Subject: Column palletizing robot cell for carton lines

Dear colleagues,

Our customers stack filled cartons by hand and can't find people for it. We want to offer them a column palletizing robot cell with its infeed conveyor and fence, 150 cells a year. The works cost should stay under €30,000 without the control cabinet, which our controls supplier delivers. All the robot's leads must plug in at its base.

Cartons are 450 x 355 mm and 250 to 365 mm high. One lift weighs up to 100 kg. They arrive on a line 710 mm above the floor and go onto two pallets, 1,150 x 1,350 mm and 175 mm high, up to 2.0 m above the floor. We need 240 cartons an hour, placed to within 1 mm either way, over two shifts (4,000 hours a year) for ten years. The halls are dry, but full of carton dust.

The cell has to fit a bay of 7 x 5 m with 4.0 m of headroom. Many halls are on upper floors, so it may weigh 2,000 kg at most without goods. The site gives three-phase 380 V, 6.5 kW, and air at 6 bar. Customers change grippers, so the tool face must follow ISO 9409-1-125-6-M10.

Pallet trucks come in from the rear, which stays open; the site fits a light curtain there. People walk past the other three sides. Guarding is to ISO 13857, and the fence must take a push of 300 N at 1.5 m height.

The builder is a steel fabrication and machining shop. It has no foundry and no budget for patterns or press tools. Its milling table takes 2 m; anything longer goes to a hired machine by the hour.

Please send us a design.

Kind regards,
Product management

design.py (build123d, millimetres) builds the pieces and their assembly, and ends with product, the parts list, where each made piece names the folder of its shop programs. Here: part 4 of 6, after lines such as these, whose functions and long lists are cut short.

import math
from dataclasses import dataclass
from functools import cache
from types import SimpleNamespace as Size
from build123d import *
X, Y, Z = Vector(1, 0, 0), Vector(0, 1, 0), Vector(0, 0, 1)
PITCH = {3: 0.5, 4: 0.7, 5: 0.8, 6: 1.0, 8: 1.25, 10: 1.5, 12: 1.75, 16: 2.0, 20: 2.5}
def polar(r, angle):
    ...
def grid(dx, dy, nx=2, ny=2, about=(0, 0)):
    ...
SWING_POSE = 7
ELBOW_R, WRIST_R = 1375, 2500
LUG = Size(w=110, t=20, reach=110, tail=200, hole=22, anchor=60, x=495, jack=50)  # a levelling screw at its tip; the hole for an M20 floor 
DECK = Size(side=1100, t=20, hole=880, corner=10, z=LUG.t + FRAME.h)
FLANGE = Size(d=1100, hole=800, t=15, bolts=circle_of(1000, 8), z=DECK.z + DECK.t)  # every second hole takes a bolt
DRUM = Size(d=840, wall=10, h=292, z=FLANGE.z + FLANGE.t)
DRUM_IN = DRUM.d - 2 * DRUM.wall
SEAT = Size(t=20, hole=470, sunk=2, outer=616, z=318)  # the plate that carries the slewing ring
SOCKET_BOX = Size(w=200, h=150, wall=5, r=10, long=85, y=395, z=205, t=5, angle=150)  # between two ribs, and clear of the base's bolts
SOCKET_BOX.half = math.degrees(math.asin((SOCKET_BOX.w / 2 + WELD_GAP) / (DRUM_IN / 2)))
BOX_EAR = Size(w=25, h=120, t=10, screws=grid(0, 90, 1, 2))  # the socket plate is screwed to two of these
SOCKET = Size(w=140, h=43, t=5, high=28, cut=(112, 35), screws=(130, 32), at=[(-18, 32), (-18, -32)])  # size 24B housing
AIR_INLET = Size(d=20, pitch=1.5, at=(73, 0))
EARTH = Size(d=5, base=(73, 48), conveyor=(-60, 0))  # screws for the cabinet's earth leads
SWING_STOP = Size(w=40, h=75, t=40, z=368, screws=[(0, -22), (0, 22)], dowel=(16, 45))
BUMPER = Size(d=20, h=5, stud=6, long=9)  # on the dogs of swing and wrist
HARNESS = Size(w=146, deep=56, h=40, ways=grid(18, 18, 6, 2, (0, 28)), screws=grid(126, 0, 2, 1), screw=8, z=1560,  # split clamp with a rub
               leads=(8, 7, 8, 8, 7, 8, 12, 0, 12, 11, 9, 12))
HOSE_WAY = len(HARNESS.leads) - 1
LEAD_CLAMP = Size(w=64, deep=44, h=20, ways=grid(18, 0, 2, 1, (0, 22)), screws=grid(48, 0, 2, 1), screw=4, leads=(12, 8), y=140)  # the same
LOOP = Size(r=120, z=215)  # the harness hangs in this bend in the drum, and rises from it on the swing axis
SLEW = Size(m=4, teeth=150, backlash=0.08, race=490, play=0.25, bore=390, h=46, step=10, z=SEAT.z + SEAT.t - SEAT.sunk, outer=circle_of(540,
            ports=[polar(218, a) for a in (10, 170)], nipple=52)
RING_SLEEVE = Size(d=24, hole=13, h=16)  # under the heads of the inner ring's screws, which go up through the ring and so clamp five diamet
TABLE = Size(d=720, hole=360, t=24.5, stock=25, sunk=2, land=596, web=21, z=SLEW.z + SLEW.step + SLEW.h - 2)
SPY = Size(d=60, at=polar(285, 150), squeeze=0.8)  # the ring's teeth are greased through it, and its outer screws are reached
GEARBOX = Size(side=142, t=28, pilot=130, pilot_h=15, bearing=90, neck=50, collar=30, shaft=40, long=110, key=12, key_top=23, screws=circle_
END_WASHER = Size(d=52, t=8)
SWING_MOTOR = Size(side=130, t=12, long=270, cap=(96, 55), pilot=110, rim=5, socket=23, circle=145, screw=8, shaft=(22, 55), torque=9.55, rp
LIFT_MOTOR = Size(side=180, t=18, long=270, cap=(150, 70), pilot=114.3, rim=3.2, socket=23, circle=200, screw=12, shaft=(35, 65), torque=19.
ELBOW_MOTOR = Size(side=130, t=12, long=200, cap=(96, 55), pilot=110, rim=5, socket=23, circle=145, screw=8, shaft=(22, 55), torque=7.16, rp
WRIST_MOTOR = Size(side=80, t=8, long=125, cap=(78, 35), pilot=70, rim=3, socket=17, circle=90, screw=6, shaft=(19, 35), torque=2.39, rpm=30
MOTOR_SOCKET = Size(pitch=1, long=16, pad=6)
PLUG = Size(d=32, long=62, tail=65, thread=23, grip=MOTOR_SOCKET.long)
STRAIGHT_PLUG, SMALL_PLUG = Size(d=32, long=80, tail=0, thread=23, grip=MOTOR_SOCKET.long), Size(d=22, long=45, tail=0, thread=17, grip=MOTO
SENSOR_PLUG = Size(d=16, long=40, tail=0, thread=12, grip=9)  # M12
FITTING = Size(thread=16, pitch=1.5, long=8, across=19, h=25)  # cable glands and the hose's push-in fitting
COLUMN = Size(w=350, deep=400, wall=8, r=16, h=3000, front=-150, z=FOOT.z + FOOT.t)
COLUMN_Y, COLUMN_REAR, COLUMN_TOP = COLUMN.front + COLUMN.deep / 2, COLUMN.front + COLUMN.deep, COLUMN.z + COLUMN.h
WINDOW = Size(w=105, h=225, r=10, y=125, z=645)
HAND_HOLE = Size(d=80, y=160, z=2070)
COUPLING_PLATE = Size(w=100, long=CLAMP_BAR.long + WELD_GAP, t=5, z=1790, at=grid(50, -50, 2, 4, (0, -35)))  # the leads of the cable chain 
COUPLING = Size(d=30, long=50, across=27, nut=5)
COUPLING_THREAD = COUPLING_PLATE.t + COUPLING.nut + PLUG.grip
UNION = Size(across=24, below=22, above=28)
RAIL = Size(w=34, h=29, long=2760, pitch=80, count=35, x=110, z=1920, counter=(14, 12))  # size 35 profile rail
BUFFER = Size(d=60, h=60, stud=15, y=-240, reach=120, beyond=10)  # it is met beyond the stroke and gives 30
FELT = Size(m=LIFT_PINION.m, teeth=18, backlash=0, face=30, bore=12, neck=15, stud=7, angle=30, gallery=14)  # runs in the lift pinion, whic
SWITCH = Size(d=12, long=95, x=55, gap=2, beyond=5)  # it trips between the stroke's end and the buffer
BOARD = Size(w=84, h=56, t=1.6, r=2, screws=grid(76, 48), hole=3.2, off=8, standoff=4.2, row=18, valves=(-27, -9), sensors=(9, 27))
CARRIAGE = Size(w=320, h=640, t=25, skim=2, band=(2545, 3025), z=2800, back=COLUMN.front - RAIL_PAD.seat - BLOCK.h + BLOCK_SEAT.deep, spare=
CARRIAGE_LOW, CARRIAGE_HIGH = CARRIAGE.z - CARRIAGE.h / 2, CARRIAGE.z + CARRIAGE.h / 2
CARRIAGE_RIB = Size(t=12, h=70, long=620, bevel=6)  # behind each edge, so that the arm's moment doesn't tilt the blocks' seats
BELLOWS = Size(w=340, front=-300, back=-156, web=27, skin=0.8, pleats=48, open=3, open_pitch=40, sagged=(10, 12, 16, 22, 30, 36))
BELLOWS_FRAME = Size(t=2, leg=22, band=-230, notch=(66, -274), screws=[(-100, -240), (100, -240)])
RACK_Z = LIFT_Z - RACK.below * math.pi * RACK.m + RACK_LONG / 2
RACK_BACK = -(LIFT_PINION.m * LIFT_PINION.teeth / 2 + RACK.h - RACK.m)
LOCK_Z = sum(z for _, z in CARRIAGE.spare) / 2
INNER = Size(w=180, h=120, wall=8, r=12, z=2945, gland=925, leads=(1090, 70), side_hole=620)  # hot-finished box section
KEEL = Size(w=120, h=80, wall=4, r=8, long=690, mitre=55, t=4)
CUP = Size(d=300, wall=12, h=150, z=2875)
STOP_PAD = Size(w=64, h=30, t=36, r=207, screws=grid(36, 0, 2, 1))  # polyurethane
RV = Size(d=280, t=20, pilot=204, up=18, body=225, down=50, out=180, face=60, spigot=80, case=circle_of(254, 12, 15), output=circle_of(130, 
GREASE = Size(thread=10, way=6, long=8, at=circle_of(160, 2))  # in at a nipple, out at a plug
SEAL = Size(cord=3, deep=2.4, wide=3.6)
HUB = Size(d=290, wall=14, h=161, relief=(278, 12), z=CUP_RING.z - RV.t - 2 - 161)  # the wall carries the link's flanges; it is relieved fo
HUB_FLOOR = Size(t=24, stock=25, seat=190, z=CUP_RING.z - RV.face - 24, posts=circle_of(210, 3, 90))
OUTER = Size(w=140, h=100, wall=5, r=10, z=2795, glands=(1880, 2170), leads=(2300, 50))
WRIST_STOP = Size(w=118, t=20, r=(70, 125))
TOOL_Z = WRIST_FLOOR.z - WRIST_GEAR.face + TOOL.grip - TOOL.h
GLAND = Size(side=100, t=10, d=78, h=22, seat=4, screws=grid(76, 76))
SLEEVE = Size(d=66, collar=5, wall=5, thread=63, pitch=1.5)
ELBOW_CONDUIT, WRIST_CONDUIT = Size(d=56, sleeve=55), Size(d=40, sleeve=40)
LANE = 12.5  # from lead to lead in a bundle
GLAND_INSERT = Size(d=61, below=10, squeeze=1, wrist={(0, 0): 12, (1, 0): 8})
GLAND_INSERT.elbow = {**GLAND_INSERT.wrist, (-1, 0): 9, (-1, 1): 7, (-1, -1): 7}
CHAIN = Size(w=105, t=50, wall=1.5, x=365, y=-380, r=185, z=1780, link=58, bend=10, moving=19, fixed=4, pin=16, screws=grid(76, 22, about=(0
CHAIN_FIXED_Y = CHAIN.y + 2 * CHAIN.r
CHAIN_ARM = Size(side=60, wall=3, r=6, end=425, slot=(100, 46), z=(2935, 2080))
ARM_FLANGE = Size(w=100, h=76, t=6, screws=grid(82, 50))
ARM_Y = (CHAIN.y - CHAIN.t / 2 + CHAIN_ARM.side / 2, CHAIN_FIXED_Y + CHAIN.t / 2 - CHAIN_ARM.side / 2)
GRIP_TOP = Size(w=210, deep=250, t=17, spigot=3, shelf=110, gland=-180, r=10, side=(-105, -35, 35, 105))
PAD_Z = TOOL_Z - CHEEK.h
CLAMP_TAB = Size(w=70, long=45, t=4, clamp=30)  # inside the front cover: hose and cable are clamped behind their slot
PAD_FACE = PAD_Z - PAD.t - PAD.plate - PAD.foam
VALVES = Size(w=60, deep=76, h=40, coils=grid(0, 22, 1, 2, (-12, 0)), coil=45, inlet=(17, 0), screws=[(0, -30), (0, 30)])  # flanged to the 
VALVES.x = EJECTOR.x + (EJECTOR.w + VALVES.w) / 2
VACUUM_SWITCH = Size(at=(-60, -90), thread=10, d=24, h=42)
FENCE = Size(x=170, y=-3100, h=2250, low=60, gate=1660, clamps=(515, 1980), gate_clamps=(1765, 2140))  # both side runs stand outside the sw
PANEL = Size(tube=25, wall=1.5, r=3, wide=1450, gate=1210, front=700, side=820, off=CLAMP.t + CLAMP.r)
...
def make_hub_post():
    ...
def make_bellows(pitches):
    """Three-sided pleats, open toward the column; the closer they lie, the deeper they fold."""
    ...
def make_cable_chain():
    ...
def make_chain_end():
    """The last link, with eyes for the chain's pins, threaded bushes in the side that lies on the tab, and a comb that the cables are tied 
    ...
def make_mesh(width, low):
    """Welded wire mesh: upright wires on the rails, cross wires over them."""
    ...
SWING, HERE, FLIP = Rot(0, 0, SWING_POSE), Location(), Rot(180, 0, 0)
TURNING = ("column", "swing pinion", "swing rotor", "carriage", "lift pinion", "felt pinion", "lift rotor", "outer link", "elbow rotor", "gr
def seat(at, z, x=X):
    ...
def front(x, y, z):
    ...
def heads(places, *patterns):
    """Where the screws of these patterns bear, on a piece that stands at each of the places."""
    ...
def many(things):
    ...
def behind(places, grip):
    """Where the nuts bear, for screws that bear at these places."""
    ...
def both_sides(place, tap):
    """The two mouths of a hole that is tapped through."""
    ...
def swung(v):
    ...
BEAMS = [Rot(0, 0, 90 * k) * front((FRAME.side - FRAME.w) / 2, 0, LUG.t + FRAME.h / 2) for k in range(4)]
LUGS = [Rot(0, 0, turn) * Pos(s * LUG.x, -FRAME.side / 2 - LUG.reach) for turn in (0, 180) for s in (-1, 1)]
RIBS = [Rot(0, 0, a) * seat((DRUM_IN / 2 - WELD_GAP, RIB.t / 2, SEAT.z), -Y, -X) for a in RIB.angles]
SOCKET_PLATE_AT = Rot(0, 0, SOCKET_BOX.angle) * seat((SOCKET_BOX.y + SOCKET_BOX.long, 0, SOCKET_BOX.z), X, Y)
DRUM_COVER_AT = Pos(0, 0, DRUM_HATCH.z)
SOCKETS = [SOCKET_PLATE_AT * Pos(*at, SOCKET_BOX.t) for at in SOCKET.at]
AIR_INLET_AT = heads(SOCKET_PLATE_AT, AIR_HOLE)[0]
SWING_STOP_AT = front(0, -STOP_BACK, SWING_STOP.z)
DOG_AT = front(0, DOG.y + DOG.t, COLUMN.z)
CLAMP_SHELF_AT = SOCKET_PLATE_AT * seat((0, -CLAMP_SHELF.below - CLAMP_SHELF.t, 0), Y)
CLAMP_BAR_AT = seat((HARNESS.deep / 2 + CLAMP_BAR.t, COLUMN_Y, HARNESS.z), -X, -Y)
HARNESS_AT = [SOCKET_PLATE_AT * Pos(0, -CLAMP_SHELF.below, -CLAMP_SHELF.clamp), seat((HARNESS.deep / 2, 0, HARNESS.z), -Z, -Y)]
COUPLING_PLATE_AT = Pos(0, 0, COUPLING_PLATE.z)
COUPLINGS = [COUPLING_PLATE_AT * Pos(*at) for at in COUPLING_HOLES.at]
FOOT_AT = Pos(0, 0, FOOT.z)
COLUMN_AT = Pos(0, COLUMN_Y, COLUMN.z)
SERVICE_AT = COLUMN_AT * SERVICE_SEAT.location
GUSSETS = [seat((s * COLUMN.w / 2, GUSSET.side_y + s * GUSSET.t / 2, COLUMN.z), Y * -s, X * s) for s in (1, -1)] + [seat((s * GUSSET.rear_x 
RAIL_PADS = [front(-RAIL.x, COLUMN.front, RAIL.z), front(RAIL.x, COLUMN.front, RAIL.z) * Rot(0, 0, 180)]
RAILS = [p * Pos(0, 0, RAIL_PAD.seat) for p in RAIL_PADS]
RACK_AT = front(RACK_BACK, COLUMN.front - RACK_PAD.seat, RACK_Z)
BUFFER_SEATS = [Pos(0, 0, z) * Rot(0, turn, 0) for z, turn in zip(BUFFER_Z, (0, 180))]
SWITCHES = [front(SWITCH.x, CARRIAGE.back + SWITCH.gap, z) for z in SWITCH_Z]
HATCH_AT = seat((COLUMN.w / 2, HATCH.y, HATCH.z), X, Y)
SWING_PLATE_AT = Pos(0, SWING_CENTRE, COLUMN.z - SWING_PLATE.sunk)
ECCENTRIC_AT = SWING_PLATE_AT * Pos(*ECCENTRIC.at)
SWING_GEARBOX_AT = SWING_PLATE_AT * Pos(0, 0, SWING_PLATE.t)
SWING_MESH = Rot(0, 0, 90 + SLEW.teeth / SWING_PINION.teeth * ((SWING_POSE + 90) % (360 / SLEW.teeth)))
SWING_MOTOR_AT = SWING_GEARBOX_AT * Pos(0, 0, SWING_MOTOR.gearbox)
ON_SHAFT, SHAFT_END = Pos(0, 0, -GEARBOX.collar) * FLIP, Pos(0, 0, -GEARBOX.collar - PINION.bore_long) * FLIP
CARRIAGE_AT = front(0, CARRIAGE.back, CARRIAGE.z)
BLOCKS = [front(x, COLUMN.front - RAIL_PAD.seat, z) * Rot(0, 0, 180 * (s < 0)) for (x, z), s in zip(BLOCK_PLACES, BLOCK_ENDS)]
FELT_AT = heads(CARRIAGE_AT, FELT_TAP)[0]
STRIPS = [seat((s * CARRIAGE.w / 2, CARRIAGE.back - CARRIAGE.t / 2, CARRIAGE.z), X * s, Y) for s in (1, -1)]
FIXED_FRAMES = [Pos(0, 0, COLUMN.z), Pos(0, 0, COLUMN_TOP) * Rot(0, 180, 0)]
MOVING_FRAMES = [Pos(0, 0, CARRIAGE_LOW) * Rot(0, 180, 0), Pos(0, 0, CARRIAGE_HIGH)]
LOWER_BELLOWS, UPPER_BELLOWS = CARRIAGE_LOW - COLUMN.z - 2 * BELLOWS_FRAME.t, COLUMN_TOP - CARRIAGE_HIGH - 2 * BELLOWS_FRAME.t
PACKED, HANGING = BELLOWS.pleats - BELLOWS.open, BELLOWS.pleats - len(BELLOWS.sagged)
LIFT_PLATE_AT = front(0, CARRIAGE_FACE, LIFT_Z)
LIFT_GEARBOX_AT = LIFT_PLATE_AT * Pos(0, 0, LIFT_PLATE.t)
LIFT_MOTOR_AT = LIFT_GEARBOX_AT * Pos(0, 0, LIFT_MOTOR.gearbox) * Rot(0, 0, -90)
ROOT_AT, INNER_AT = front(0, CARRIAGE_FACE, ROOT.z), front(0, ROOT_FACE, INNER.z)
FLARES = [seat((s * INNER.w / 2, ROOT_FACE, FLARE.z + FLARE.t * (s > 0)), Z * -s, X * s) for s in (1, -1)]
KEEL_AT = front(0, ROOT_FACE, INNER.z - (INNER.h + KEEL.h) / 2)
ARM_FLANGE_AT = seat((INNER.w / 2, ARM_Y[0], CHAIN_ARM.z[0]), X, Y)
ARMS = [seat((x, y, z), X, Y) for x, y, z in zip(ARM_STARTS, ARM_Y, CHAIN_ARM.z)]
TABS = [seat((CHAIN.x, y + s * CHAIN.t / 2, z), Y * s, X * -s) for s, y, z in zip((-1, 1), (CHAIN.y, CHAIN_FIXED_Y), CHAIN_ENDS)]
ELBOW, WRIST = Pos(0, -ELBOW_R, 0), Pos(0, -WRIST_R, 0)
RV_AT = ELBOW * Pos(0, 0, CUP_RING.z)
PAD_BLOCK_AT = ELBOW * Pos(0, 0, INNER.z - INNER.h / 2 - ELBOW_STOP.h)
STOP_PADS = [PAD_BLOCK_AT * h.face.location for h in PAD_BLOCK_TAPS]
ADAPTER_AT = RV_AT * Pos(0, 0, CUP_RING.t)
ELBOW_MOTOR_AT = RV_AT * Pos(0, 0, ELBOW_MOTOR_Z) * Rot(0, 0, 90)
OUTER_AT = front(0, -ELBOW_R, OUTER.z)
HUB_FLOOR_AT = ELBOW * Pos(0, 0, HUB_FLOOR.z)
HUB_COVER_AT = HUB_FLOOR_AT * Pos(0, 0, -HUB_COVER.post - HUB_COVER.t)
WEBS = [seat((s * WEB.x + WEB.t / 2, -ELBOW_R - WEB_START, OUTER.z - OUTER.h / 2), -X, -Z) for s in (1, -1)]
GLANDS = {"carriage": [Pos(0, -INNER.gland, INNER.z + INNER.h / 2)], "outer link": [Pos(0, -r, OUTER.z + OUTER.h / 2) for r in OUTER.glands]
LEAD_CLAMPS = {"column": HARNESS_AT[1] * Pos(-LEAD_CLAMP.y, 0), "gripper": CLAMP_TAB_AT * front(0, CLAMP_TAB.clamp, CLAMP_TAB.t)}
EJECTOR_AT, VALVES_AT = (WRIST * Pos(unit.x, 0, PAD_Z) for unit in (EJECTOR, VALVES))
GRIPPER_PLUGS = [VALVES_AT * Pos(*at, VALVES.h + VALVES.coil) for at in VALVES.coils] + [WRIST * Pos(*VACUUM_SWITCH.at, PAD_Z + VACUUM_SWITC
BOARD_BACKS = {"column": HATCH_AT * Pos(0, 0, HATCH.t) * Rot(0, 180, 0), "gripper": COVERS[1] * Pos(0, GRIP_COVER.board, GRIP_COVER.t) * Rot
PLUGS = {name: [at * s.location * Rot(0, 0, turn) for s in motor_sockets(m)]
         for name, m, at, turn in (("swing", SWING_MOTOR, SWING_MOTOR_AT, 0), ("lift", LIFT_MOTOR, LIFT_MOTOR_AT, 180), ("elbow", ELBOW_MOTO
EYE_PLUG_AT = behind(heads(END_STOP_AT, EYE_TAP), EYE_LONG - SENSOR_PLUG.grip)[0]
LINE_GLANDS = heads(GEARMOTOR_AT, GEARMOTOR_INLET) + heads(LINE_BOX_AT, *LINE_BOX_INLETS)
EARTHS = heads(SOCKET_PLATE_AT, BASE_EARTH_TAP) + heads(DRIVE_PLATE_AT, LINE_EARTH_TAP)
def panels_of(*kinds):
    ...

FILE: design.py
# ================================================================ cable ways
# A way is a list of (body, place, heading), in the robot's own frame.
def cable(d, way, lane=(0, 0), start=(), end=(), finish="black rubber"):
    """A cable that keeps its lane in the bundle along a way; start and end are its own leads."""
    before = Vector(way[0][2]).normalized() if way else Z
    points, side = [], Y.cross(before)
    for body, at, heading in way:
        heading = Vector(heading).normalized()
        if before.cross(heading).length > 1e-6:
            side = side.rotate(Axis((0, 0, 0), before.cross(heading)), before.get_angle(heading))
        points.append((body, Vector(at) + (side * lane[0] + heading.cross(side) * lane[1]) * LANE, heading))
        before = heading
    return {"d": d, "finish": finish, "through": [[body, [round(v, 1) for v in swung(at)], [round(v, 3) for v in swung(Vector(heading).normalized())]] for body, at, heading in [*start, *points, *end]]}


def on(body, place, at=(0, 0, 0), heading=-Z):
    """A point of a way, given in a piece's frame."""
    return body, (place * Pos(at)).position, (place * Pos(heading)).position - place.position


INNER_ROOF, OUTER_ROOF = INNER.z + INNER.h / 2, OUTER.z + OUTER.h / 2
THROUGH_CHAIN = [
    ("column", (150, ARM_Y[1], CHAIN_ARM.z[1]), X), ("column", (CHAIN.x - 58, ARM_Y[1], CHAIN_ARM.z[1]), X), ("column", (CHAIN.x, CHAIN_FIXED_Y, CHAIN_ARM.z[1] - 58), -Z),
    ("column", (CHAIN.x, CHAIN_FIXED_Y, CHAIN.z), -Z), *[("column", (CHAIN.x, CHAIN.y + CHAIN.r + y, CHAIN.z + z), (0, z, -y)) for y, z in (polar(CHAIN.r, -45 * k) for k in (1, 2, 3, 4))],
    ("carriage", (CHAIN.x, CHAIN.y, CHAIN_ARM.z[0] - 58), Z), ("carriage", (CHAIN.x - 58, ARM_Y[0], CHAIN_ARM.z[0]), -X), ("carriage", (75, ARM_Y[0], CHAIN_ARM.z[0]), -X),
    ("carriage", (0, ARM_Y[0] - 85, INNER.z), -Y)]


def through_gland(body, k, conduit, way):
    """Up or down through a gland's insert and its sleeve."""
    return [on(body, GLANDS[body][k], (0, 0, z), Z * way) for z in (-GLAND_INSERT.below, GLAND.h, GLAND.h + conduit.sleeve)[::way]]


ELBOW_ARCH = [*through_gland("carriage", 0, ELBOW_CONDUIT, 1), ("carriage", (0, -1005, 3290), (0, -0.6, 0.8)), ("carriage", (0, -ELBOW_R, 3445), -Y),
              ("outer link", (0, -1735, 3280), (0, -0.66, -0.75)), *through_gland("outer link", 0, ELBOW_CONDUIT, -1)]
WRIST_ARCH = [*through_gland("outer link", 1, WRIST_CONDUIT, 1), ("outer link", (0, -2195, 3090), (0, -0.35, 0.94)), ("outer link", (0, -2380, 3215), -Y),
              ("gripper", (0, -2655, 3040), (0, -0.5, -0.87)), *through_gland("gripper", 0, WRIST_CONDUIT, -1)]
LOW_IN_LINK = OUTER.z - 22
OVER_ELBOW = THROUGH_CHAIN + [("carriage", (0, 70 - INNER.gland, INNER.z - 20), -Y), *ELBOW_ARCH, ("outer link", (0, -OUTER.glands[0] - 62, LOW_IN_LINK), -Y)]
OVER_WRIST = OVER_ELBOW + [("outer link", (0, 62 - OUTER.glands[1], LOW_IN_LINK), -Y), *WRIST_ARCH, ("gripper", (0, GRIP_TOP.gland - WRIST_R, TOOL_Z - 20), -Z),
                           ("gripper", (165, -2680, 2545), (0.3, 0, -1)), ("gripper", (75, -2680, 2355), -X), ("gripper", (5, -2685, 2425), (-0.3, 0, 1))]
TO_SWING = [("column", (10, 170, WINDOW.z + 90), -Z), ("column", (COLUMN.w / 2 - 10, WINDOW.y, WINDOW.z - 60), X), ("column", (225, 230, 690), (0, 0.6, 0.8))]
TO_LIFT = THROUGH_CHAIN + [("carriage", (-INNER.w / 2, -INNER.side_hole, INNER.z), -X), ("carriage", (-165, -INNER.side_hole - 20, 2800), -Z), ("carriage", (-165, -660, 2600), -Z)]
TO_ELBOW = THROUGH_CHAIN + [("carriage", (0, 70 - INNER.leads[0], INNER.z - 10), -Y), ("carriage", (0, -INNER.leads[0], INNER_ROOF), (0, -0.4, 1)), ("carriage", (-95, -1185, 3045), (-1, -0.6, 0.3))]
TO_WRIST = OVER_ELBOW + [("outer link", (0, 75 - OUTER.leads[0], LOW_IN_LINK), -Y), ("outer link", (0, -OUTER.leads[0], OUTER_ROOF), (0, -0.2, 1))]


def on_base(place, at, heading=-Z):
    return [on("base", Rot(0, 0, -SWING_POSE) * place, at, heading)]


def from_socket(k, x):
    return on_base(SOCKETS[k], (x, 0, -3 * SOCKET.t))


def up_column(source, k):
    """From the base's plate through way k of both harness clamps. Between them it hangs in a loop, 300 longer than its shortest way, and twists on the swing axis."""
    (x, y), (low, high), h = HARNESS.ways[k], HARNESS_AT, HARNESS.h / 2
    bend, r = Rot(0, 0, SOCKET_BOX.angle) * Pos(LOOP.r, x, LOOP.z), LOOP.r + HARNESS.deep / 2 - y
    return [*source, *on_base(low, (x, y, h)), *on_base(low, (x, y, -h)), *on_base(bend, (0, 0, -r), -X), *on_base(bend, (-r, 0, 0), Z),
            *[on("column", high, (x, y, z)) for z in (h, -h)]]


def back_down(k, way):
    """The swing motor's cables arch from way k of the upper clamp into a way of the lead clamp behind it."""
    up, down = (clamp * Pos(*at) for clamp, at in ((HARNESS_AT[1], HARNESS.ways[k]), (LEAD_CLAMPS["column"], LEAD_CLAMP.ways[way])))
    span, h = down.position - up.position, HARNESS.h / 2
    return [("column", up.position + span / 2 + Z * (h + span.length / 2), span)] + [on("column", down, (0, 0, z), Z) for z in (-h, h)]


def into_gripper(way):
    """Through the front cover's slot and a way of the clamp behind it."""
    return [on("gripper", LEAD_CLAMPS["gripper"], (*LEAD_CLAMP.ways[way], z)) for z in (CLAMP_TAB.clamp, -LEAD_CLAMP.h / 2)]


def to_plug(body, motor, k):
    if motor in ("swing", "wrist"):
        return [on(body, PLUGS[motor][k], (0, 0, (STRAIGHT_PLUG if motor == "swing" else SMALL_PLUG).long))]
    return [on(body, PLUGS[motor][k], (PLUG.tail, 0, PLUG.long - PLUG.d / 2), -X)]


def at_board(body, x, y, heading=-Z):
    return [on(body, BOARD_BACKS[body], (x, y, BOARD.off + BOARD.t), heading)]


def cables():
    def finish(k):
        return "black plastic" if k == HOSE_WAY else "black rubber"

    def at_coupling(j, end):
        """Where a lead meets coupling j, from below (0) or above (1)."""
        at = COUPLING_PLATE.at[j]
        heights = (-UNION.below, UNION.above) if at in UNION_HOLE.at else (-COUPLING.long, COUPLING_THREAD - PLUG.grip + STRAIGHT_PLUG.long)
        return [on("column", COUPLING_PLATE_AT, (*at, heights[end]), Z)]

    def gland(k, way=1):
        """Out of a box through its gland, or into it."""
        return [p for z in (-GEARMOTOR_INLET.depth, FITTING.h)[::way] for p in on_base(LINE_GLANDS[k], (0, 0, z), Z * way)]

    air, hose_end = on_base(AIR_INLET_AT, (0, 0, -20)), [on("gripper", VALVES_AT, (*VALVES.inlet, z)) for z in (VALVES.h + 70, VALVES.h + FITTING.h)]
    plugs = [[on("gripper", p, (0, 0, SENSOR_PLUG.long + z)) for z in (35, 0)] for p in GRIPPER_PLUGS]
    # The arm's leads: way in the harness clamps, source, way on from the coupling, lane, end.
    arm = [(8, from_socket(0, -13), TO_LIFT, (-1, 0), to_plug("carriage", "lift", 0)), (2, from_socket(1, -8), TO_LIFT, (-1, 1), to_plug("carriage", "lift", 1)),
           (9, from_socket(0, 13), TO_ELBOW, (1, 0), to_plug("carriage", "elbow", 0)), (3, from_socket(1, 8), TO_ELBOW, (1, 1), to_plug("carriage", "elbow", 1)),
           (10, from_socket(0, 39), TO_WRIST, (0, -1), to_plug("outer link", "wrist", 0)), (4, from_socket(1, 25), TO_WRIST, (1, -1), to_plug("outer link", "wrist", 1)),
           (HOSE_WAY, air, OVER_WRIST, (0, 0), into_gripper(0) + hose_end), (5, from_socket(1, 42), OVER_WRIST, (0, 1), into_gripper(1) + at_board("gripper", 0, BOARD.row))]
    return [
        *[cable(HARNESS.leads[k], TO_SWING, (0, -j), up_column(from_socket(j, -40), k) + back_down(k, j), to_plug("column", "swing", j)) for j, k in enumerate((6, 0))],
        *[cable(HARNESS.leads[k], [], start=up_column(source, k), end=at_coupling(j, 0), finish=finish(k)) for j, (k, source, *_) in enumerate(arm)],
        cable(HARNESS.leads[1], [("column", (80, 70, COUPLING_PLATE.z), Z)], start=up_column(from_socket(1, -25), 1), end=at_board("column", 0, BOARD.row)),
        *[cable(conduit.d, arch[1:-1], finish="black plastic") for conduit, arch in ((ELBOW_CONDUIT, ELBOW_ARCH), (WRIST_CONDUIT, WRIST_ARCH))],
        *[cable(5, [], start=[on("column", p, (0, 0, -SWITCH.long)), *[("column", (125, 90, z), Z * s) for z in heights]], end=at_board("column", x, -BOARD.row))
          for p, heights, s, x in zip(SWITCHES, ((1000, COUPLING_PLATE.z), (2950,)), (1, -1), BOARD.sensors)],
        *[cable(4, [], start=at_board("gripper", x, -BOARD.row, Z), end=plug) for x, plug in zip(BOARD.valves, plugs)],
        cable(4, [], start=at_board("gripper", BOARD.sensors[0], -BOARD.row, Z) + [("gripper", (VACUUM_SWITCH.at[0] + 25, -WRIST_R, PAD_Z + 190), -Y)], end=plugs[2]),
        cable(9, [], start=gland(1), end=gland(0, -1)),
        cable(5, [], start=gland(2), end=[p for z in (60, 0) for p in on_base(EYE_PLUG_AT, (0, 0, SENSOR_PLUG.long + z))]),
        *[cable(HARNESS.leads[k], way, lane, at_coupling(j, 1), end, finish(k)) for j, (k, _, way, lane, end) in enumerate(arm)],
    ]


def reach_to(x, y, z, turn=0):
    """Joint values that bring the pad's face to a point, turned against the cell by turn."""
    a, b, r = ELBOW_R, WRIST_R - ELBOW_R, math.hypot(x, y)
    elbow = math.copysign(math.acos((r * r - a * a - b * b) / (2 * a * b)), -1)
    swing = math.degrees(math.atan2(x, -y) - math.atan2(b * math.sin(elbow), a + b * math.cos(elbow)))
    return {"swing": round(swing - SWING_POSE, 1), "lift": round(z - PAD_FACE), "elbow": round(math.degrees(elbow), 1), "wrist": round(turn - swing - math.degrees(elbow), 1)}


if __name__ == "__main__":
    BODIES, PIECES, COUNT = {"base": []}, {}, {}

    def copies(body, name, piece, places=HERE, **about):
        """Copies of a piece on a body; about is its entry in the parts list."""
        places, first = many(places), COUNT.get(name, 0)
        COUNT[name] = first + len(places)
        PIECES.setdefault(name, about)
        BODIES.setdefault(body, []).extend(f"{name}-{first + k + 1}" for k in range(len(places)))
        return [(SWING * p if body in TURNING else p) * piece for p in places]

    def made(body, name, places, finish, material="mild steel S235", **more):
        folder = name.lower().replace(" ", "_")
        return copies(body, name, cached(folder), places, folder=folder, material=material, finish=finish, **more)

    def bought(body, name, piece, places, sold_as, finish, grams=None, threads=(), **more):
        return copies(body, name, piece, places, bought=sold_as, finish=finish, **({"grams": grams} if grams else {}), **({"threads": list(threads)} if threads else {}), **more)

    def screws(body, name, places, d, long, standard="ISO4762", finish="blackened steel"):
        return copies(body, name, make_screw(standard, d, long), places, bought=f"{standard} M{d}x{long}", finish=finish)

    def nuts(body, name, places, standard):
        return copies(body, name, make_nut(standard), places, bought=standard, finish=ZINC)

    def washers(body, name, places, d):
        return copies(body, name, make_ring(*WASHERS[d]), places, bought=f"ISO7089 M{d}", finish=ZINC)

    def on_washers(places, d):
        return [p * Pos(0, 0, WASHERS[d][2]) for p in places]

    @cache
    def cached(folder):
        return globals()[f"make_{folder}"]()

    def thread(d, pitch, place, long, male=True):
        return {"male": male, "d": d, "pitch": pitch, "from": list(place.position), "to": list((place * Pos(0, 0, long)).position)}

    def tapped(*patterns):
        return [thread(h.d, h.pitch, h.face.location * Pos(*at), -h.depth, False) for h in patterns for at in h.at]

    def motor(body, name, m, place, sold_as, grams):
        plugs = [thread(m.socket, MOTOR_SOCKET.pitch, s.location * Pos(0, 0, MOTOR_SOCKET.long), -MOTOR_SOCKET.long) for s in motor_sockets(m)]
        return bought(body, name, make_motor(m), place, sold_as, BLACK, grams, plugs)

    def plugs(body, name, places, size, grams):
        return bought(body, name, make_plug(size), places, f"keyed plug M{size.thread}, {'angled' if size.tail else 'straight'}", "black plastic", grams, [thread(size.thread, MOTOR_SOCKET.pitch, HERE, size.grip + 1, False)])

    def grease_fitting(body, name, piece, places, sold_as, grams=11):
        return bought(body, name, piece, places, sold_as, ZINC, grams, [GREASE_THREAD])

    def nipples(places):
        return grease_fitting("carriage", "Grease nipple", make_grease_fitting(True), places, "grease nipple M10 x 1")

    def fittings(body, name, places, way, sold_as, finish, grams):
        return bought(body, name, make_fitting(way), places, sold_as, finish, grams, [thread(FITTING.thread, FITTING.pitch, HERE, -FITTING.long)])

    def socket_thread(at, z):
        return thread(SENSOR_PLUG.thread, MOTOR_SOCKET.pitch, Pos(*at, z + SENSOR_PLUG.grip), -SENSOR_PLUG.grip)

    def dowels(body, name, place, holes, long):
        """Flush with the piece that they are driven through."""
        return copies(body, name, make_dowel(holes.d, long), [p * Pos(0, 0, -long) for p in heads(place, holes)], bought=f"ISO2338 {holes.d}x{long}", finish=STEEL)

    def bumpers(body, place, tap):
        b = BUMPER
        return bought(body, "Dog bumper", make_buffer(b.d, b.h, b.stud, b.long), both_sides(place, tap), f"rubber bumper {b.d} x {b.h} with M{b.stud} stud", "black rubber", 6, [thread(b.stud, PITCH[b.stud], HERE, -b.long)])

    def cable_clamp(body, name, size, place, grams):
        return bought(body, name, make_cable_clamp(size), place, f"split cable clamp with steel cover plate and rubber strain relief inserts, {len(size.ways)} ways", "black plastic", grams)

    def gland_insert(body, k, arch):
        ways = getattr(GLAND_INSERT, arch)
        return bought(body, f"{arch.capitalize()} gland insert", make_gland_insert(ways), GLANDS[body][k], f"slit strain relief grommet for an M{SLEEVE.thread} gland, {len(ways)} ways", "black rubber", material="rubber")

    def standoffs(body):
        """Self-clinching."""
        return copies(body, "Board standoff", make_ring(BOARD.standoff, 3, BOARD.off), [BOARD_BACKS[body] * Pos(*at) for at in BOARD.screws], bought=f"STANDOFF M3x{BOARD.off}", finish=ZINC)

    def glands(body):
        return bought(body, "Conduit gland", make_gland(), GLANDS[body], f"flanged conduit gland M{SLEEVE.thread}", "aluminium", 260, [thread(SLEEVE.thread, SLEEVE.pitch, Pos(0, 0, GLAND.h), GLAND.t - GLAND.h - 1, False)])

    def sleeve(body, name, k, conduit):
        return bought(body, name, make_sleeve(conduit), GLANDS[body][k] * Pos(0, 0, GLAND.h), f"conduit end sleeve M{SLEEVE.thread}, {conduit.d} mm", "black plastic", 60, [thread(SLEEVE.thread, SLEEVE.pitch, HERE, GLAND.t - GLAND.h)])

    def grommet(body, name, place, way, more=0):
        return bought(body, name, make_grommet(way.d, way.depth + more), heads(place, way)[0] * Pos(0, 0, more), f"open grommet {way.d} mm for a wall of {way.depth + more}", "black rubber", material="rubber")

    def meshes(kind):
        width, low = getattr(PANEL, kind), FENCE.gate if kind == "gate" else FENCE.low
        return bought("base", f"{kind.capitalize()} mesh", make_mesh(width, low), [p for _, p in panels_of(kind)], f"welded wire mesh 30 x 50, 3 mm wire, cut to {width} x {FENCE.h - low}", YELLOW, material="mild steel S235")

    YELLOW, WHITE, BLACK, GREY, ZINC, STEEL = "#f5d716 paint", "#e6e9ea paint", "#141414 paint", "#4b4d55 paint", "zinc steel", "steel"
    ALUMINIUM, STAINLESS, SHEET = "aluminium 6061-T6", "stainless steel 304", "steel DC01"
    SWING_SERVO = "AC servo motor 400 V 2 kW 2000 rpm with brake, absolute encoder and thermal protector, 130 flange"
    LIFT_SERVO = "AC servo motor 400 V 3 kW 1500 rpm with 43 Nm brake, absolute encoder and thermal protector, 180 flange"
    ELBOW_SERVO = "AC servo motor 400 V 1.5 kW 2000 rpm with brake, absolute encoder and thermal protector, 130 flange"
    WRIST_SERVO = "AC servo motor 400 V 750 W 3000 rpm with brake, absolute encoder and thermal protector, 80 flange"
    SWING_GEARS, LIFT_GEARS = (f"planetary gearbox size {GEARBOX.side}, {m.ratio}:1, backlash 1 arcmin, tapered roller bearings for 15 kN, sealed" for m in (SWING_MOTOR, LIFT_MOTOR))
    ELBOW_GEARS = f"cycloidal reducer size 160, {ELBOW_MOTOR.ratio}:1, with main bearings and lip seal"
    WRIST_GEARS = f"cycloidal reducer size 42, {WRIST_MOTOR.ratio}:1, with motor adapter and main bearings for 1,660 Nm of tilt, sealed"
    LUBRICATOR = f"felt lubricating pinion, module {FELT.m}, {FELT.teeth} teeth, on a hollow axle M10 x 1"
    SLEWING_RING = f"crossed roller slewing bearing, {SLEW.teeth} ground outer teeth of module {SLEW.m}, runout 0.02, preloaded and sealed"
    CABLE_CHAIN, CHAIN_END = f"closed cable chain {CHAIN.w} x {CHAIN.t}, radius {CHAIN.r}", f"end link for cable chain {CHAIN.w} x {CHAIN.t}, with strain relief comb"  # its ties are left off
    CONVEYOR_ROLLER, CONVEYOR_MOTOR = "conveyor roller 50 mm with ball bearings and two 08B sprockets", "helical gear motor 400 V 200 W 100 rpm with 08B sprocket"
    VACUUM_UNIT = "multi-stage vacuum ejector 6 bar 700 l/min with silencer, non-return valve and two flanged solenoid valves 24 V 2 W, suction normally open, blow-off normally shut"
    GREASE_THREAD = thread(GREASE.thread, GREASE_TAPS.pitch, HERE, -GREASE.long)

    assembly = Compound(children=[
        # floor frame and drum
        *made("base", "Frame beam", BEAMS, YELLOW),  # Frame beam
        *made("base", "Frame deck", Pos(0, 0, DECK.z), YELLOW),  # Frame deck
        *made("base", "Anchor lug", LUGS, YELLOW, threads=tapped(LUG_TAP)),  # Anchor lug
        *screws("base", "Levelling screw", [p * Pos(0, 0, LUG.jack) for p in LUGS], 16, LUG.jack, "ISO4017"),  # Levelling screw
        *nuts("base", "Lock nut", heads(LUGS, LUG_TAP), "ISO4032 M16"),  # Lock nut
        *made("base", "Base flange", Pos(0, 0, FLANGE.z), WHITE),  # Base flange
        *made("base", "Drum shell", Pos(0, 0, DRUM.z), WHITE),  # Drum shell
        *made("base", "Drum rib", RIBS, WHITE),  # Drum rib
        *made("base", "Bearing seat", Pos(0, 0, SEAT.z), WHITE),  # Bearing seat
        *made("base", "Drum cover", DRUM_COVER_AT, WHITE, SHEET),  # Drum cover
        *screws("base", "Drum cover screw", heads(DRUM_COVER_AT, *DRUM_COVER_HOLES), 6, 10, "ISO7380", ZINC),  # Drum cover screw
        *made("base", "Socket box", SOCKET_PLATE_AT * Pos(0, 0, -SOCKET_BOX.long), WHITE),  # Socket box
        *made("base", "Box ear", [SOCKET_PLATE_AT * Pos(*at, -BOX_EAR.t) for at in BOX_EAR_PLACES], WHITE),  # Box ear
        *made("base", "Socket plate", SOCKET_PLATE_AT, WHITE),  # Socket plate
        *screws("base", "Socket plate screw", heads(SOCKET_PLATE_AT, SOCKET_PLATE_HOLES), 6, 16, finish=ZINC),  # Socket plate screw
        *made("base", "Clamp shelf", CLAMP_SHELF_AT, WHITE),  # Clamp shelf
        *cable_clamp("base", "Harness clamp", HARNESS, HARNESS_AT[0], 420),  # Harness clamp
        *screws("base", "Harness screw", heads(HARNESS_AT[0], clamp_holes(HARNESS)), HARNESS.screw, 65, finish=ZINC),  # Harness screw
        *washers("base", "Base washer", heads(Pos(0, 0, FLANGE.z), FLANGE_HOLES)[::2], 16),  # Base washer
        *screws("base", "Base bolt", on_washers(heads(Pos(0, 0, FLANGE.z), FLANGE_HOLES)[::2], 16), 16, 35, "ISO4017", ZINC),  # Base bolt
        *bought("base", "Power socket", make_base_socket((grid(17, 10, 4, 3, (-17, 0)), 4), (grid(8, 10, 4, 3, (34, 0)), 2.5), pins=True), SOCKETS[0], "modular industrial socket housing with male pin inserts, size 24B, 690 V, 12 poles of 40 A, 12 of 16 A and earth, keyed", "grey paint", 320),  # Power socket
        *bought("base", "Signal socket", make_base_socket((grid(5.5, 5, 16, 4), 1.6)), SOCKETS[1], "industrial socket, size 24B, 64 poles and earth, 250 V 10 A, keyed", "grey paint", 260),  # Signal socket
        *screws("base", "Socket screw", heads(SOCKETS, SOCKET_HOLES), 4, 10),  # Socket screw
        *bought("base", "Air inlet", make_air_inlet(), AIR_INLET_AT, "bulkhead air coupling M20, for 12 mm hose", "brass", 95, [thread(AIR_INLET.d, AIR_INLET.pitch, HERE, -20)]),  # Air inlet
        *nuts("base", "Inlet nut", behind(AIR_INLET_AT, SOCKET_BOX.t), "ISO4035 M20x1.5"),  # Inlet nut
        *washers("base", "Earth washer", EARTHS, EARTH.d),  # Earth washer
        *screws("base", "Earth screw", on_washers(EARTHS, EARTH.d), EARTH.d, 8, finish=ZINC),  # Earth screw
        *made("base", "Swing stop", SWING_STOP_AT, "blackened steel"),  # Swing stop
        *screws("base", "Stop screw", heads(SWING_STOP_AT, STOP_HOLES), 12, 35),  # Stop screw
        *copies("base", "Stop dowel", make_dowel(*SWING_STOP.dowel), front(0, -DRUM_IN / 2, SWING_STOP.z), bought="ISO2338 {}x{}".format(*SWING_STOP.dowel), finish=STEEL),  # Stop dowel
        # swing axis
        *bought("base", "Slewing ring outer", make_slewing_ring_outer(), Pos(0, 0, SLEW.z), SLEWING_RING, STEEL, 30000),  # Slewing ring outer
        *screws("base", "Outer ring screw", heads(Pos(0, 0, SLEW.z), SLEW_HOLES), 12, 50),  # Outer ring screw
        *bought("column", "Slewing ring inner", make_slewing_ring_inner(), Pos(0, 0, SLEW.z), SLEWING_RING, STEEL, 24000, tapped(SLEW_PORTS)),  # Slewing ring inner
        *grease_fitting("column", "Ring nipple", make_grease_fitting(True, SLEW.nipple), heads(Pos(0, 0, SLEW.z), SLEW_PORTS), f"grease nipple M10 x 1 with an extension of {SLEW.nipple}", 60),  # Ring nipple
        *made("column", "Turntable", Pos(0, 0, TABLE.z), WHITE),  # Turntable
        *bought("column", "Ring sleeve", make_ring(RING_SLEEVE.d, RING_SLEEVE.hole, RING_SLEEVE.h), heads(Pos(0, 0, SLEW.z), SLEW_INNER_HOLES), f"hardened spacer sleeve {RING_SLEEVE.d} x {RING_SLEEVE.hole} x {RING_SLEEVE.h}", "blackened steel", 40),  # Ring sleeve
        *screws("column", "Inner ring screw", heads(Pos(0, 0, SLEW.z - RING_SLEEVE.h), SLEW_INNER_HOLES), 12, 80),  # Inner ring screw
        *made("column", "Swing plate", SWING_PLATE_AT, "blackened steel"),  # Swing plate
        *washers("column", "Swing plate washer", heads(SWING_PLATE_AT, SWING_PLATE_HOLES), 12),  # Swing plate washer
        *screws("column", "Swing plate screw", on_washers(heads(SWING_PLATE_AT, SWING_PLATE_HOLES), 12), 12, 45),  # Swing plate screw
        *dowels("column", "Plate dowel", SWING_PLATE_AT, SWING_PLATE_PIVOT, 40),  # Plate dowel
        *made("column", "Mesh eccentric", ECCENTRIC_AT, "blackened steel", "free-cutting steel 11SMnPb30"),  # Mesh eccentric
        *screws("column", "Eccentric screw", heads(ECCENTRIC_AT, ECCENTRIC_HOLE), 8, 45),  # Eccentric screw
        *bought("column", "Swing gearbox", make_gearbox(SWING_MOTOR), SWING_GEARBOX_AT, SWING_GEARS, GREY, 13000, tapped(GEARBOX_TAPS, motor_taps(SWING_MOTOR, SWING_MOTOR.gearbox))),  # Swing gearbox
        *bought("swing pinion", "Swing gearbox output", make_gearbox_output(), SWING_GEARBOX_AT * SWING_MESH, SWING_GEARS, STEEL, 2400, tapped(SHAFT_TAP)),  # Swing gearbox output
        *bought("swing rotor", "Swing gearbox input", make_reducer_input(SWING_MOTOR, SUN_LOW - SWING_MOTOR.gearbox), SWING_MOTOR_AT, SWING_GEARS, STEEL, 650),  # Swing gearbox input
        *screws("column", "Gearbox screw", heads(SWING_PLATE_AT, GEARBOX_HOLES), 10, 30),  # Gearbox screw
        *made("swing pinion", "Swing pinion", SWING_GEARBOX_AT * SWING_MESH * ON_SHAFT, STEEL, "case-hardening steel 16MnCr5"),  # Swing pinion
        *made("swing pinion", "End washer", SWING_GEARBOX_AT * SHAFT_END, "blackened steel"),  # End washer
        *screws("swing pinion", "Pinion screw", SWING_GEARBOX_AT * SHAFT_END * Pos(0, 0, END_WASHER.t), 12, 30, "ISO10642"),  # Pinion screw
        *motor("column", "Swing motor", SWING_MOTOR, SWING_MOTOR_AT, SWING_SERVO, 9500),  # Swing motor
        *bought("swing rotor", "Swing rotor", make_rotor(SWING_MOTOR), SWING_MOTOR_AT, SWING_SERVO, STEEL, 3500),  # Swing rotor
        *screws("column", "Swing motor screw", heads(SWING_MOTOR_AT, motor_holes(SWING_MOTOR)), 8, 25),  # Swing motor screw
        *plugs("column", "Straight plug", PLUGS["swing"], STRAIGHT_PLUG, 110),  # Straight plug
        # column
        *made("column", "Column foot", FOOT_AT, WHITE),  # Column foot
        *screws("column", "Foot screw", heads(FOOT_AT, FOOT_HOLES), 12, 30),  # Foot screw
        *dowels("column", "Foot dowel", Pos(0, 0, COLUMN.z - TABLE.t), TABLE_DOWELS, 40),  # Foot dowel
        *grommet("column", "Foot grommet", FOOT_AT, FOOT_WAY),  # Foot grommet
        *bought("column", "Spy plug", make_spy_plug(), heads(FOOT_AT, SPY_HOLE), f"rubber sealing plug {SPY.d} mm", "light grey rubber", material="rubber"),  # Spy plug

        *made("column", "Swing dog", DOG_AT, WHITE, "structural steel S355"),  # Swing dog
        *screws("column", "Dog screw", heads(DOG_AT, DOG_HOLES), 12, 50),  # Dog screw
        *bumpers("column", DOG_AT, DOG_TAP),  # Dog bumper
        *made("column", "Column", COLUMN_AT, WHITE),  # Column
        *made("column", "Column cap", Pos(0, 0, COLUMN_TOP), WHITE),  # Column cap
        *made("column", "Column gusset", GUSSETS, WHITE),  # Column gusset
        *made("column", "Rail pad", RAIL_PADS, WHITE),  # Rail pad
        *made("column", "Rack pad", front(RACK_BACK - RACK_WALL, COLUMN.front, RACK_Z), WHITE),  # Rack pad
        *made("column", "Lock block", front(0, COLUMN.front, LOCK_Z), WHITE),  # Lock block
        *made("column", "Clamp bar", CLAMP_BAR_AT, WHITE),  # Clamp bar
        *cable_clamp("column", "Harness clamp", HARNESS, HARNESS_AT[1], 420),  # Harness clamp
        *screws("column", "Harness screw", heads(HARNESS_AT[1], clamp_holes(HARNESS)), HARNESS.screw, 65, finish=ZINC),  # Harness screw
        *cable_clamp("column", "Lead clamp", LEAD_CLAMP, LEAD_CLAMPS["column"], 75),  # Lead clamp
        *screws("column", "Lead clamp screw", heads(LEAD_CLAMPS["column"], clamp_holes(LEAD_CLAMP)), LEAD_CLAMP.screw, 50, finish=ZINC),  # Lead clamp screw
        *made("column", "Coupling plate", COUPLING_PLATE_AT, WHITE),  # Coupling plate
        *bought("column", "Lead coupling", make_lead_coupling(), COUPLINGS, f"keyed bulkhead socket M{PLUG.thread} with female contacts and cable grip", "nickel", 90, [thread(PLUG.thread, MOTOR_SOCKET.pitch, Pos(0, 0, COUPLING_THREAD), -COUPLING_THREAD)]),  # Lead coupling
        *bought("column", "Coupling nut", make_coupling_nut(), heads(COUPLING_PLATE_AT, COUPLING_HOLES), f"lock nut M{PLUG.thread} x 1", "nickel", 9, [thread(PLUG.thread, MOTOR_SOCKET.pitch, HERE, COUPLING.nut, False)]),  # Coupling nut
        *plugs("column", "Straight plug", [p * Pos(0, 0, COUPLING_THREAD - PLUG.grip) for p in COUPLINGS], STRAIGHT_PLUG, 110),  # Straight plug
        *bought("column", "Hose union", make_hose_union(), COUPLING_PLATE_AT * Pos(*UNION_HOLE.at[0]), "bulkhead push-in fitting M20, for 12 mm hose at both ends", "nickel", 70, [thread(AIR_INLET.d, AIR_INLET.pitch, Pos(0, 0, UNION.above), -UNION.above)]),  # Hose union
        *nuts("column", "Union nut", heads(COUPLING_PLATE_AT, UNION_HOLE), "ISO4035 M20x1.5"),  # Union nut
        *made("column", "Service cover", SERVICE_AT, WHITE, SHEET),  # Service cover
        *screws("column", "Service screw", heads(SERVICE_AT, SERVICE_HOLES), 6, 10, "ISO7380"),  # Service screw
        *made("column", "Buffer post", BUFFER_SEATS[0], WHITE),  # Buffer post
        *made("column", "Buffer block", BUFFER_SEATS[1], WHITE),  # Buffer block
        *bought("column", "Lift buffer", make_buffer(BUFFER.d, BUFFER.h, 10, BUFFER.stud), heads(BUFFER_SEATS, BUFFER_TAP), f"polyurethane buffer {BUFFER.d} x {BUFFER.h} with steel face and M10 stud, 450 J", "black rubber", 240, [thread(10, 1.5, HERE, -BUFFER.stud)]),  # Lift buffer
        *bought("column", "Guide rail", make_rail(), RAILS, f"profile rail size 35, hardened and ground, {RAIL.long} long", STEEL, 17400),  # Guide rail
        *screws("column", "Rail screw", heads(RAILS, RAIL_HOLES), 8, 30),  # Rail screw
        *bought("column", "Rack", make_rack(), RACK_AT, "rack, module 3, 29 x 29, hardened and ground", STEEL, 12500),  # Rack
        *screws("column", "Rack screw", heads(RACK_AT, RACK_HOLES), 8, 35),  # Rack screw
        *dowels("column", "Rack dowel", RACK_AT, RACK_DOWEL, 40),  # Rack dowel
        *bought("column", "Limit switch", make_sensor(SWITCH.long), SWITCHES, "inductive proximity switch M12, range 4 mm, 24 V 10 mA, with moulded-on lead", "nickel", 50, [thread(SWITCH.d, 1, Pos(0, 0, -SWITCH.long), SWITCH.long)]),  # Limit switch
        *nuts("column", "Sensor nut", heads(COLUMN_AT, SWITCH_TAPS), "ISO4035 M12x1"),  # Sensor nut
        *made("column", "Hatch cover", HATCH_AT, WHITE, SHEET),  # Hatch cover
        *screws("column", "Hatch screw", heads(HATCH_AT, HATCH_HOLES), 6, 10, "ISO7380"),  # Hatch screw
        *standoffs("column"),  # Board standoff
        *made("column", "Signal board", BOARD_BACKS["column"] * Pos(0, 0, BOARD.off), "green", "FR4"),  # Signal board
        *screws("column", "Board screw", heads(BOARD_BACKS["column"] * Pos(0, 0, BOARD.off), BOARD_HOLES), 3, 6, "ISO7045", ZINC),  # Board screw
        *bought("column", "Blind grommet", make_grommet(HAND_HOLE.d, COLUMN.wall, blind=True), heads(COLUMN_AT, COLUMN_WAYS[0]), "blind grommet 80 mm", "black rubber", material="rubber"),  # Blind grommet
        *grommet("column", "Column grommet", COLUMN_AT, COLUMN_WAYS[1]),  # Column grommet
        *bought("column", "Window edging", make_edging(WINDOW, COLUMN.wall), COLUMN_AT * COLUMN_SIDE.location * Pos(WINDOW.y, WINDOW.z), "grommet strip for a wall of 8", "black rubber", material="rubber"),  # Window edging
        *made("column", "Fixed arm", ARMS[1], WHITE),  # Fixed arm
        *made("column", "Arm gusset", seat((COLUMN.w / 2, ARM_Y[1] - CHAIN_ARM.side / 2 + CHAIN_ARM.r, CHAIN_ARM.z[1] - CHAIN_ARM.side / 2), Y), WHITE),  # Arm gusset
        *made("column", "Chain tab", TABS[1], WHITE),  # Chain tab
        *screws("column", "Chain screw", heads(TABS[1], TAB_HOLES), 5, 12, "ISO7380", ZINC),  # Chain screw
        *bought("column", "Cable chain", make_cable_chain(), Pos(CHAIN.x, 0, 0), CABLE_CHAIN, "black plastic", 3400, material="PA6", flexible=True),  # Cable chain
        *bought("column", "Chain end", make_chain_end(), TABS[1], CHAIN_END, "black plastic", 110, tapped(CHAIN_TAPS), material="PA6"),  # Chain end
        *made("column", "Bellows frame", FIXED_FRAMES, WHITE, SHEET),  # Bellows frame
        *screws("column", "Bellows screw", heads(FIXED_FRAMES, BELLOWS_HOLES), 5, 10, "ISO7380"),  # Bellows screw
        *bought("column", "Lower bellows", make_bellows([*BELLOWS.sagged] + [(LOWER_BELLOWS - sum(BELLOWS.sagged)) / HANGING] * HANGING), Pos(0, 0, COLUMN.z + BELLOWS_FRAME.t), "pleated way cover 340 x 144, lower", "black fabric", material="fabric"),  # Lower bellows
        *bought("column", "Upper bellows", make_bellows([(UPPER_BELLOWS - BELLOWS.open * BELLOWS.open_pitch) / PACKED] * PACKED + [BELLOWS.open_pitch] * BELLOWS.open), Pos(0, 0, CARRIAGE_HIGH + BELLOWS_FRAME.t), "pleated way cover 340 x 144, upper", "black fabric", material="fabric"),  # Upper bellows
        # carriage and lift drive
        *bought("carriage", "Guide block", make_block(), BLOCKS, "linear ball bearing block size 35, sealed", STEEL, 1450, tapped(BLOCK_TAPS)),  # Guide block
        *made("carriage", "Carriage", CARRIAGE_AT, YELLOW),  # Carriage
        *made("carriage", "Carriage rib", [CARRIAGE_AT * Rot(0, 0, a) * Pos((CARRIAGE.w - CARRIAGE_RIB.t) / 2, 0) for a in (0, 180)], YELLOW),  # Carriage rib
        *screws("carriage", "Block screw", heads(CARRIAGE_AT, CARRIAGE_HOLES), 8, 20),  # Block screw
        *nipples(heads(CARRIAGE_AT, CARRIAGE_GREASE_TAPS, FELT_NIPPLE_TAP)),  # Grease nipple
        *bought("carriage", "Felt axle", make_felt_axle(), FELT_AT, LUBRICATOR, ZINC, 60, [thread(GREASE.thread, FELT_TAP.pitch, HERE, -FELT.stud)]),  # Felt axle
        *bought("felt pinion", "Felt pinion", make_felt_pinion(), FELT_AT, LUBRICATOR, "grey felt", 25, material="felt"),  # Felt pinion
        *made("carriage", "Side strip", STRIPS, WHITE, SHEET),  # Side strip
        *screws("carriage", "Strip screw", heads(STRIPS, STRIP_HOLES), 5, 10, "ISO7380", ZINC),  # Strip screw
        *made("carriage", "Bellows frame", MOVING_FRAMES, WHITE, SHEET),  # Bellows frame
        *screws("carriage", "Bellows screw", heads(MOVING_FRAMES, BELLOWS_HOLES), 5, 10, "ISO7380"),  # Bellows screw
        *made("carriage", "Lift plate", LIFT_PLATE_AT, "blackened steel"),  # Lift plate
        *washers("carriage", "Lift plate washer", heads(LIFT_PLATE_AT, LIFT_PLATE_HOLES), 10),  # Lift plate washer
        *screws("carriage", "Lift plate screw", on_washers(heads(LIFT_PLATE_AT, LIFT_PLATE_HOLES), 10), 10, 45, finish=ZINC),  # Lift plate screw
        *dowels("carriage", "Plate dowel", LIFT_PLATE_AT, LIFT_PLATE_DOWELS, 40),  # Plate dowel
        *bought("carriage", "Lift gearbox", make_gearbox(LIFT_MOTOR), LIFT_GEARBOX_AT, LIFT_GEARS, "aluminium", 10500, tapped(GEARBOX_TAPS, motor_taps(LIFT_MOTOR, LIFT_MOTOR.gearbox))),  # Lift gearbox
        *bought("lift pinion", "Lift gearbox output", make_gearbox_output(), LIFT_GEARBOX_AT, LIFT_GEARS, STEEL, 2400, tapped(SHAFT_TAP)),  # Lift gearbox output
        *bought("lift rotor", "Lift gearbox input", make_reducer_input(LIFT_MOTOR, SUN_LOW - LIFT_MOTOR.gearbox), LIFT_MOTOR_AT, LIFT_GEARS, STEEL, 900),  # Lift gearbox input
        *screws("carriage", "Gearbox screw", heads(LIFT_PLATE_AT, GEARBOX_HOLES), 10, 30),  # Gearbox screw
        *made("lift pinion", "Lift pinion", LIFT_GEARBOX_AT * ON_SHAFT, STEEL, "case-hardening steel 16MnCr5"),  # Lift pinion
        *made("lift pinion", "End washer", LIFT_GEARBOX_AT * SHAFT_END, "blackened steel"),  # End washer
        *screws("lift pinion", "Pinion screw", LIFT_GEARBOX_AT * SHAFT_END * Pos(0, 0, END_WASHER.t), 12, 30, "ISO10642"),  # Pinion screw
        *motor("carriage", "Lift motor", LIFT_MOTOR, LIFT_MOTOR_AT, LIFT_SERVO, 16500),  # Lift motor
        *bought("lift rotor", "Lift rotor", make_rotor(LIFT_MOTOR), LIFT_MOTOR_AT, LIFT_SERVO, STEEL, 7500),  # Lift rotor
        *screws("carriage", "Lift motor screw", heads(LIFT_MOTOR_AT, motor_holes(LIFT_MOTOR)), 12, 35, finish=ZINC),  # Lift motor screw
        *plugs("carriage", "Angled plug", PLUGS["lift"] + PLUGS["elbow"], PLUG, 130),  # Angled plug
        # inner link
        *made("carriage", "Root flange", ROOT_AT, YELLOW),  # Root flange
        *screws("carriage", "Root screw", heads(ROOT_AT, ROOT_HOLES), 12, 35, finish=YELLOW),  # Root screw
        *dowels("carriage", "Root dowel", ROOT_AT, ROOT_DOWELS, 35),  # Root dowel
        *made("carriage", "Inner link", INNER_AT, YELLOW),  # Inner link
        *made("carriage", "Root flare", FLARES, YELLOW),  # Root flare
        *made("carriage", "Keel", KEEL_AT, YELLOW),  # Keel
        *made("carriage", "Keel cap", KEEL_AT * Pos(0, 0, KEEL.long) * Rot(KEEL.mitre, 0, 0), YELLOW),  # Keel cap
        *made("carriage", "Elbow cup", ELBOW * Pos(0, 0, CUP.z), YELLOW),  # Elbow cup
        *made("carriage", "Elbow ring", RV_AT, YELLOW),  # Elbow ring
        *made("carriage", "Pad block", PAD_BLOCK_AT, YELLOW),  # Pad block
        *bought("carriage", "Stop pad", make_stop_pad(), STOP_PADS, f"polyurethane stop pad {STOP_PAD.w} x {STOP_PAD.h} x {STOP_PAD.t} on a steel sole, 300 J", "#e6b422 rubber", 130),  # Stop pad
        *screws("carriage", "Stop pad screw", heads(STOP_PADS, STOP_PAD_HOLES), 6, 16),  # Stop pad screw
        *made("carriage", "Arm flange", ARM_FLANGE_AT, WHITE),  # Arm flange
        *made("carriage", "Moving arm", ARMS[0], WHITE),  # Moving arm
        *made("carriage", "Chain tab", TABS[0], WHITE),  # Chain tab
        *bought("carriage", "Chain end", make_chain_end(), TABS[0], CHAIN_END, "black plastic"),  # Chain end
        *screws("carriage", "Chain screw", heads(TABS[0], TAB_HOLES), 5, 12, "ISO7380", ZINC),  # Chain screw
        *screws("carriage", "Arm screw", heads(ARM_FLANGE_AT, ARM_FLANGE_HOLES), 6, 12, finish=ZINC),  # Arm screw
        *grommet("carriage", "Arm grommet", INNER_AT, INNER_WAYS[2], ARM_FLANGE.t),  # Arm grommet
        *grommet("carriage", "Lift grommet", INNER_AT, INNER_WAYS[3]),  # Lift grommet
        *grommet("carriage", "Elbow grommet", INNER_AT, INNER_WAYS[1]),  # Elbow grommet
        *glands("carriage"),  # Conduit gland
        *gland_insert("carriage", 0, "elbow"),  # Elbow gland insert
        *sleeve("carriage", "Conduit sleeve", 0, ELBOW_CONDUIT),  # Conduit sleeve
        *screws("carriage", "Gland screw", heads(GLANDS["carriage"], GLAND_HOLES), 5, 16, "ISO7380", ZINC),  # Gland screw
        # elbow
        *bought("carriage", "Elbow reducer", make_elbow_reducer(), RV_AT, ELBOW_GEARS, "blackened steel", 9500),  # Elbow reducer
        *bought("outer link", "Elbow reducer output", make_elbow_reducer_output(), RV_AT, ELBOW_GEARS, STEEL, 15500, tapped(RV_TAPS)),  # Elbow reducer output
        *bought("elbow rotor", "Elbow reducer input", make_reducer_input(ELBOW_MOTOR, ELBOW_INPUT_LOW), ELBOW_MOTOR_AT, ELBOW_GEARS, STEEL, 550),  # Elbow reducer input
        *screws("carriage", "Reducer screw", heads(RV_AT, RV_HOLES), 12, 40),  # Reducer screw
        *copies("carriage", "Elbow seal", make_o_ring(RV.pilot), [RV_AT * Pos(0, 0, SEAL.deep / 2), ADAPTER_AT * Pos(0, 0, -SEAL.deep / 2)], bought=f"ORING {RV.pilot}x{SEAL.cord}", finish="black rubber"),  # Elbow seal
        *made("carriage", "Motor adapter", ADAPTER_AT, "aluminium", ALUMINIUM),  # Motor adapter
        *screws("carriage", "Adapter screw", heads(ADAPTER_AT, ADAPTER_HOLES), 8, 25),  # Adapter screw
        *nipples(heads(ADAPTER_AT, GREASE_TAPS)[0]),  # Grease nipple
        *grease_fitting("carriage", "Grease plug", make_grease_fitting(False), heads(ADAPTER_AT, GREASE_TAPS)[1], "screw plug M10 x 1 with sealing ring"),  # Grease plug
        *copies("carriage", "Motor seal", make_o_ring(ELBOW_MOTOR.pilot), ELBOW_MOTOR_AT * Pos(0, 0, -SEAL.deep / 2), bought=f"ORING {ELBOW_MOTOR.pilot}x{SEAL.cord}", finish="black rubber"),  # Motor seal
        *motor("carriage", "Elbow motor", ELBOW_MOTOR, ELBOW_MOTOR_AT, ELBOW_SERVO, 7300),  # Elbow motor
        *bought("elbow rotor", "Elbow rotor", make_rotor(ELBOW_MOTOR), ELBOW_MOTOR_AT, ELBOW_SERVO, STEEL, 2700),  # Elbow rotor
        *screws("carriage", "Elbow motor screw", heads(ELBOW_MOTOR_AT, motor_holes(ELBOW_MOTOR)), 8, 30),  # Elbow motor screw
        # outer link
        *made("outer link", "Elbow hub", ELBOW * Pos(0, 0, HUB.z), YELLOW),  # Elbow hub
        *made("outer link", "Hub floor", HUB_FLOOR_AT, YELLOW),  # Hub floor
        *screws("outer link", "Hub screw", heads(HUB_FLOOR_AT, HUB_HOLES), 16, 45),  # Hub screw
        *copies("outer link", "Hub dowel", make_dowel(10, 30), heads(HUB_FLOOR_AT * Pos(0, 0, -16), HUB_DOWEL), bought="ISO2338 10x30", finish=STEEL),  # Hub dowel
        *bought("outer link", "Hub post", make_hub_post(), [HUB_FLOOR_AT * Pos(*at) for at in HUB_FLOOR.posts], "hexagon spacer M6 x 95, male and female", ZINC, 62, [thread(6, 1, HERE, 10), *tapped(POST_TAP)]),  # Hub post
        *made("outer link", "Hub cover", HUB_COVER_AT, YELLOW, SHEET),  # Hub cover
        *screws("outer link", "Hub cover screw", heads(HUB_COVER_AT, HUB_COVER_HOLES), 6, 12, "ISO7380", ZINC),  # Hub cover screw
        *made("outer link", "Outer link", OUTER_AT, YELLOW),  # Outer link
        *made("outer link", "Keel web", WEBS, YELLOW),  # Keel web
        *made("outer link", "Elbow stop", ELBOW * Pos(0, 0, OUTER_ROOF) * Rot(0, 0, 180), YELLOW),  # Elbow stop
        *made("outer link", "Wrist stop", WRIST * Pos(0, 0, OUTER.z - OUTER.h / 2 - WRIST_STOP.t), YELLOW),  # Wrist stop
        *grommet("outer link", "Wrist grommet", OUTER_AT, OUTER_WAYS[1]),  # Wrist grommet
        *glands("outer link"),  # Conduit gland
